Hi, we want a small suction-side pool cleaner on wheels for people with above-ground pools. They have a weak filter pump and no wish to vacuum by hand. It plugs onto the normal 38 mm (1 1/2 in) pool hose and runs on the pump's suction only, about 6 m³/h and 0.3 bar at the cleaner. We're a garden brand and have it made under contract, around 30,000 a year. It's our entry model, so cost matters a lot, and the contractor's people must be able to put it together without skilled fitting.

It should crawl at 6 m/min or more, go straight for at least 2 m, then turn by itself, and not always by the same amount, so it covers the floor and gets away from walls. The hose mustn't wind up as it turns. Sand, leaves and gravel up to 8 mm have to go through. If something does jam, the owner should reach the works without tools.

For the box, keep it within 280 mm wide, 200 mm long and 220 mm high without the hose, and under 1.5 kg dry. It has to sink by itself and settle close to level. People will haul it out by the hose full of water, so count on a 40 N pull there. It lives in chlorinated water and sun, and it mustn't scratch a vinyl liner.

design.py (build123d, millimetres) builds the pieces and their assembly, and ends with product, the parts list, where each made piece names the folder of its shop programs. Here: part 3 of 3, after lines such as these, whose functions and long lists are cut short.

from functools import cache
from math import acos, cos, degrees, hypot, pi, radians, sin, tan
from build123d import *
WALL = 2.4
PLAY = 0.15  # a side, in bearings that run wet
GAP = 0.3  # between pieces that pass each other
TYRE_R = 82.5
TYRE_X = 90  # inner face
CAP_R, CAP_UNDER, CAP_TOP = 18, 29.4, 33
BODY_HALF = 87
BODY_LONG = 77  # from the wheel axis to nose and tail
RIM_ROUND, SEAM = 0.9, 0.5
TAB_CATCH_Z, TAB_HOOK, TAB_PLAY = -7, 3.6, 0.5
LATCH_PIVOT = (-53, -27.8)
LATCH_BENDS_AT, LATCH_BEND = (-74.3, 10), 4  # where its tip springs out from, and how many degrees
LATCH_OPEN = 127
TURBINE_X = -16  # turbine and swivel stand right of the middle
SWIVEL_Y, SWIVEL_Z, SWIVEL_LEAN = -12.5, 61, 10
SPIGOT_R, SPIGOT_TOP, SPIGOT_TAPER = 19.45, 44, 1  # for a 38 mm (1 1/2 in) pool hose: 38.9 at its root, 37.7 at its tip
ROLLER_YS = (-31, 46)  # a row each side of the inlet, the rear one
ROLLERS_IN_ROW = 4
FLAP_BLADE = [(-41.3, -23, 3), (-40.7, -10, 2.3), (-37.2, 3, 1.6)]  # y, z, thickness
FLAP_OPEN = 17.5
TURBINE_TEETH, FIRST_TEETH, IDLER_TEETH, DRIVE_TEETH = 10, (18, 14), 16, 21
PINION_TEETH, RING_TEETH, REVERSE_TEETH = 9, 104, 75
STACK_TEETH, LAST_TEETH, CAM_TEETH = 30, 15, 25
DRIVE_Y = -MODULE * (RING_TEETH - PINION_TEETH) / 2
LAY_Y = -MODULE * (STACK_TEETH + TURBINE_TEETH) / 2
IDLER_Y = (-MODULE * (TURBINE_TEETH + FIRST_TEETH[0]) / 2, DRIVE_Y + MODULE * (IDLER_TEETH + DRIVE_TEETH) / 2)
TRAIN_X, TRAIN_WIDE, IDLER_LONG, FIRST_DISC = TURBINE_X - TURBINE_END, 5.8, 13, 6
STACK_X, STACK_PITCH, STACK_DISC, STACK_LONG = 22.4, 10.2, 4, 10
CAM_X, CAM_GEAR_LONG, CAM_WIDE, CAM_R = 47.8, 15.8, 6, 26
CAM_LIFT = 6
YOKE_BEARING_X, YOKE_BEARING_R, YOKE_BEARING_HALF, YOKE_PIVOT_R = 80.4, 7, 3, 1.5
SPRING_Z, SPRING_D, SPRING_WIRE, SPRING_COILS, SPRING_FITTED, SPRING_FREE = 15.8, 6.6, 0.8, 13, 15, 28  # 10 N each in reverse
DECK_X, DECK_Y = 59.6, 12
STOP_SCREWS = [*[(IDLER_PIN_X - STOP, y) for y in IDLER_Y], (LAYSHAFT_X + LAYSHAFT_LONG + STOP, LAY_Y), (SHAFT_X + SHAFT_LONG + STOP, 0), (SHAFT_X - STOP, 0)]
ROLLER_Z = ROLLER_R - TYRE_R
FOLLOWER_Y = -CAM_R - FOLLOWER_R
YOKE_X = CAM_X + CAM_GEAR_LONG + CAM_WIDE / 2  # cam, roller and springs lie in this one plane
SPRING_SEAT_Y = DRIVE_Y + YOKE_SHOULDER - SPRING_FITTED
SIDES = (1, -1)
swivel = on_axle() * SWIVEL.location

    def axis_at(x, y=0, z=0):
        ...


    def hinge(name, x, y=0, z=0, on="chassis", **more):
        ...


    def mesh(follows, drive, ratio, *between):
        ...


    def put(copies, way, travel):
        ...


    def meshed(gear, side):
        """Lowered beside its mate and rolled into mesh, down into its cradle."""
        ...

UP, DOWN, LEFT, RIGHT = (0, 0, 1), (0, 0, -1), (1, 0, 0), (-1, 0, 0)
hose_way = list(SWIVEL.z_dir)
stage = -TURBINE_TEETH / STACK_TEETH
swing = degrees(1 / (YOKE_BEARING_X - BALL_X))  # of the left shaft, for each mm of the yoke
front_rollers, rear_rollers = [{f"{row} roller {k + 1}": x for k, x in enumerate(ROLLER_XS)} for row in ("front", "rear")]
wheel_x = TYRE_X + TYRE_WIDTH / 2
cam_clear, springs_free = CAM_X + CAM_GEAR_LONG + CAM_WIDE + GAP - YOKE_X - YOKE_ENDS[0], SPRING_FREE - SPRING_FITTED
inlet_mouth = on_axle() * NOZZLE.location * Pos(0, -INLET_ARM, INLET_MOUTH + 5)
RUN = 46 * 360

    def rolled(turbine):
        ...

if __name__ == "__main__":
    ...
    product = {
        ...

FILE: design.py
        "bodies": {
            "chassis": ["Chassis-1"],
            "turbine": ["Left turbine half-1", "Right turbine half-1"],
            "idler 1": ["First idler-1"],
            "idler 2": ["Idler-1"],
            "right shaft": ["Drive gear-1", "Right shaft-1"],
            "left shaft": ["Left shaft-1"],
            "left wheel": ["Wheel-1", "Tyre-1", "Wheel bush-1"],
            "right wheel": ["Wheel-2", "Tyre-2", "Wheel bush-2"],
            **{f"reduction {k}": [f"Reduction gear-{k}"] for k in (1, 2, 3, 4)},
            "reduction 5": ["Last gear-1"],
            "cam": ["Cam-1"],
            "steering": ["Yoke-1", "Roller pin-1"],
            "yoke bearing": ["Yoke bearing-1"],
            "cam roller": ["Cam roller-1"],
            "latch": ["Latch-1"],
            "swivel": ["Swivel tube-1", "Swivel retainer-1", "Leader hose-1"],
            **{name: [f"Roller-{k + 1}"] for k, name in enumerate(front_rollers)},
            **{name: [f"Rear roller-{k + 1}"] for k, name in enumerate(rear_rollers)},
        },
        "joins": [
            ["Latch-1", "Top cover-1", "snap"],  # the hook of a hinged latch: lifting the cover draws it tighter, a thumb springs it off
            ["Turbine cover-1", "Chassis-1", "press"],  # a push fit that comes off by hand; the top cover's ribs keep it down
            *[[f"Float-{k}", "Top cover-1", "press"] for k in (1, 2)],
            ["Drive bearing-1", "Chassis-1", "press"],
            ["Left turbine half-1", "Right turbine half-1", "press"],
            ["Right shaft-1", "Drive gear-1", "press"],
            ["Roller pin-1", "Yoke-1", "press"],
            ["Swivel retainer-1", "Swivel tube-1", "snap"],
            ["Leader hose-1", "Swivel tube-1", "press"],  # twisted on by hand until the taper grips
            *[[f"Wheel axle-{k}", "Chassis-1", "press"] for k in (1, 2)],
            *[[f"Wheel bush-{k}", f"Wheel-{k}", "press"] for k in (1, 2)],
            *[[f"Tyre-{k}", f"Wheel-{k}", "snap"] for k in (1, 2)],  # stretched on; its lip drops behind the rim and its keys drive it
        ],
        "joints": [
            hinge("turbine", TURBINE_X),
            *[hinge(f"idler {k + 1}", TRAIN_X + IDLER_LONG / 2, y) for k, y in enumerate(IDLER_Y)],
            hinge("right shaft", -(DECK_X + WALL + BODY_HALF) / 2, DRIVE_Y),
            hinge("right wheel", -wheel_x),
            *[hinge(f"reduction {k + 1}", STACK_X + (k + 1) * STACK_PITCH / 2, 0 if k % 2 else LAY_Y) for k in range(5)],
            hinge("cam", CAM_X + CAM_GEAR_LONG / 2),
            {"name": "steering", "type": "slide", "on": "chassis", "moves": "steering", "at": axis_at(YOKE_X, DRIVE_Y), "axis": [0, 1, 0], "range": [0, CAM_LIFT]},
            hinge("cam roller", YOKE_X, FOLLOWER_Y, on="steering"),
            hinge("yoke bearing", YOKE_BEARING_X, DRIVE_Y, on="steering", axis=[0, 0, 1], range=[0, round(CAM_LIFT * swing, 2)]),
            hinge("left shaft", YOKE_BEARING_X, DRIVE_Y, on="yoke bearing"),
            hinge("left wheel", wheel_x),
            hinge("latch", 0, *LATCH_PIVOT, range=[0, LATCH_OPEN], holds_by=["latch tip", "Top cover-1"], after={"latch tip": LATCH_BEND}),
            {"name": "swivel", "type": "hinge", "on": "chassis", "moves": "swivel", "at": axis_at(TURBINE_X, SWIVEL_Y, SWIVEL_Z), "axis": hose_way},
            # A front roller has no bearing: it lies on the floor, loose round its thin rod
            *[hinge(name, x, ROLLER_YS[0], ROLLER_Z, slack=True) for name, x in front_rollers.items()],
            *[hinge(name, x, ROLLER_YS[1], ROLLER_Z) for name, x in rear_rollers.items()],
        ],
        "couples": [
            mesh("idler 1", "turbine", -TURBINE_TEETH / FIRST_TEETH[0], "First idler-1", "Right turbine half-1"),
            mesh("idler 2", "idler 1", -FIRST_TEETH[1] / IDLER_TEETH, "Idler-1", "First idler-1"),
            mesh("right shaft", "idler 2", -IDLER_TEETH / DRIVE_TEETH, "Drive gear-1", "Idler-1"),
            mesh("right wheel", "right shaft", PINION_TEETH / RING_TEETH, "Wheel-2", "Right shaft-1"),
            # No gears: the left shaft's hexagon ball end stays in the drive gear, which turns it and is the centre of its swing
            mesh("yoke bearing", "steering", swing, "Left shaft-1", "Drive gear-1"),
            mesh("left shaft", "right shaft", 1, "Left shaft-1", "Drive gear-1"),
            # On the cam's high lands only; on a low land the pinion is in the inner gear and the ratio is -9/75
            mesh("left wheel", "left shaft", PINION_TEETH / RING_TEETH, "Wheel-1", "Left shaft-1"),
            mesh("reduction 1", "turbine", stage, "Reduction gear-1", "Left turbine half-1"),
            *[mesh(f"reduction {k + 1}", f"reduction {k}", stage, f"Reduction gear-{k + 1}", f"Reduction gear-{k}") for k in (1, 2, 3)],
            mesh("reduction 5", "reduction 4", stage, "Last gear-1", "Reduction gear-4"),
            mesh("cam", "reduction 5", -LAST_TEETH / CAM_TEETH, "Cam-1", "Last gear-1"),
        ],
        "limbs": [
            {"name": "latch tip", "of": "Latch-1", "box": [[-35, -80, LATCH_BENDS_AT[1]], [35, -50, 45]], "at": axis_at(0, *LATCH_BENDS_AT), "axis": [1, 0, 0], "range": [0, LATCH_BEND]},
            {"name": "flap", "of": "Flap-1", "box": [[-30, -50, FLAP_BLADE[0][1]], [30, -30, 10]], "at": axis_at(TURBINE_X, *FLAP_BLADE[0][:2]), "axis": [1, 0, 0], "range": [0, FLAP_OPEN]},
        ],
        "followers": [{"joint": "steering", "between": ["Cam roller-1", "Cam-1"], "toward": 1}],
        "springs": [
            {"copy": f"Spring-{k + 1}", "from": ["chassis", axis_at(YOKE_X, SPRING_SEAT_Y, side * SPRING_Z)], "to": ["steering", axis_at(YOKE_X, SPRING_SEAT_Y + SPRING_FITTED, side * SPRING_Z)]}
            for k, side in enumerate(SIDES)
        ],
        # The wheels are true, and it is the humps of their tyres that lift it once a turn
        "rolls": {"along": [0, -1, 0], "wheels": [["left wheel", "Tyre-1"], ["right wheel", "Tyre-2"]], "driven_by": "right wheel", "wobbles": True},

        # Water is the only supply: there is no motor, cable, board or sensor.
        "drives": [{"joint": "turbine", "by": ["Turbine cover-1", "Left turbine half-1"], "rated": 0.06, "peak": 0.08, "speed": 3600}],
        "order": [
            {"put": ["Chassis-1"]},
            put("Drive bearing-1", RIGHT, 30),
            {"group": "turbine", "steps": [{"put": ["Right turbine half-1"]}, put("Left turbine half-1", LEFT, 10)]},
            put("@turbine", UP, 70),
            meshed("First idler-1", -1),
            meshed("Idler-1", -1),
            put(["Idler pin-1", "Idler pin-2"], RIGHT, 45),
            {"put": ["Drive gear-1"], "path": [[TRAIN_WIDE + GAP, 0, 0], [0, 0, 50]]},
            *[meshed(f"Reduction gear-{k}", (-1) ** k) for k in (1, 2, 3, 4)],
            meshed("Last gear-1", -1),
            put("Layshaft-1", LEFT, 75),
            meshed("Cam-1", 1),
            put("Turbine shaft-1", RIGHT, 175),
            put([f"Screw-{k + 1}" for k in range(len(STOP_SCREWS))], UP, 15),
            {"group": "yoke", "steps": [
                {"put": ["Yoke-1"]},
                put("Cam roller-1", RIGHT, 12),
                put("Roller pin-1", RIGHT, 20),
                put(["Spring-1", "Spring-2"], (0, -1, 0), 15),
            ]},
            # It goes in beside the cam with its springs free, is pushed forward against them, and then home onto the cam.
            {"put": ["@yoke"], "path": [[cam_clear, 0, 0], [0, springs_free, 0], [30, 0, 0]]},
            put("Yoke bearing-1", LEFT, 15),
            put("Left shaft-1", LEFT, 140),
            put("Yoke keeper-1", LEFT, 25),
            put(["Screw-6", "Screw-7"], LEFT, 15),
            # The left shaft backs the drive gear for this press.
            put("Right shaft-1", RIGHT, 45),
            put(["Wheel nut-1", "Wheel nut-2"], UP, 15),
            {"group": "turbine cover", "steps": [
                {"put": ["Turbine cover-1"]},
                put("Swivel tube-1", [-v for v in hose_way], 115),
                put("Swivel washer-1", hose_way, 48),
                put("Swivel retainer-1", hose_way, 45),
            ]},
            put("@turbine cover", UP, 45),
            {"group": "top cover", "steps": [{"put": ["Top cover-1"]}, put(["Float-1", "Float-2"], DOWN, 60)]},
            {"put": ["@top cover"], "turn": {"at": axis_at(0, BODY_LONG - SEAM), "axis": [1, 0, 0], "angle": -1.6}, "path": [[0, -TAB_HOOK - GAP, PLAY], [0, 0, 115]]},
            {**put("Latch-1", DOWN, 30), "turn": {"at": axis_at(0, *LATCH_PIVOT), "axis": [1, 0, 0], "angle": 60}},
            put("Flap-1", DOWN, 45),
            put("Bottom cover-1", DOWN, 60),
            put(["Screw-8", "Screw-9"], DOWN, 55),
            *[put([f"Roller-{k + 1}", f"Rear roller-{k + 1}"], DOWN, 45) for k in range(ROLLERS_IN_ROW)],
            put(["Roller rod-1", "Roller rod-2"], LEFT, 185),
            put([f"Clip-{k}" for k in (1, 2, 3, 4)], DOWN, 10),
            *[
                step
                for k, out in ((1, LEFT), (2, RIGHT))
                for step in (
                    {"group": f"wheel {k}", "steps": [{"put": [f"Wheel-{k}"]}, put(f"Wheel bush-{k}", out, 32), put(f"Tyre-{k}", out, 32)]},
                    put(f"@wheel {k}", out, 25),
                    put(f"Wheel axle-{k}", out, 42),
                    put(f"Wheel screw-{k}", out, 50),
                )
            ],
            put("Leader hose-1", hose_way, 28),
        ],
        "show": [
            {"move": {"turbine": -RUN / 2, "swivel": 150, "flap": FLAP_OPEN, **rolled(RUN / 2)}, "seconds": 2.3, "steady": True},
            {"move": {"turbine": -RUN, "swivel": -60, "flap": 0, **rolled(RUN)}, "seconds": 2.3, "steady": True},
            {"move": {"latch tip": LATCH_BEND}, "seconds": 0.2},
            {"move": {"latch": LATCH_OPEN}, "seconds": 0.6},
            {"move": {"latch": 0}, "seconds": 0.6},
            {"move": {"latch tip": 0}, "seconds": 0.2},
        ],
        "spec": {
            "grams": 1300,
            "size": [2 * (TYRE_X + CAP_TOP), 2 * TYRE_R, None],
            "flows": [{"of": "water", "bar": 0.3, "in": list(inlet_mouth.position), "out": list((swivel * Pos(0, 0, SPIGOT_TOP - 3)).position), "open": {"flap": FLAP_OPEN}, "bore": 11}],
            "loads": [{"on": "Swivel tube-1", "newtons": 40, "way": hose_way, "at": list((swivel * Pos(0, 0, SPIGOT_TOP)).position)}],  # hauled out full of water by its hose
        },
    }
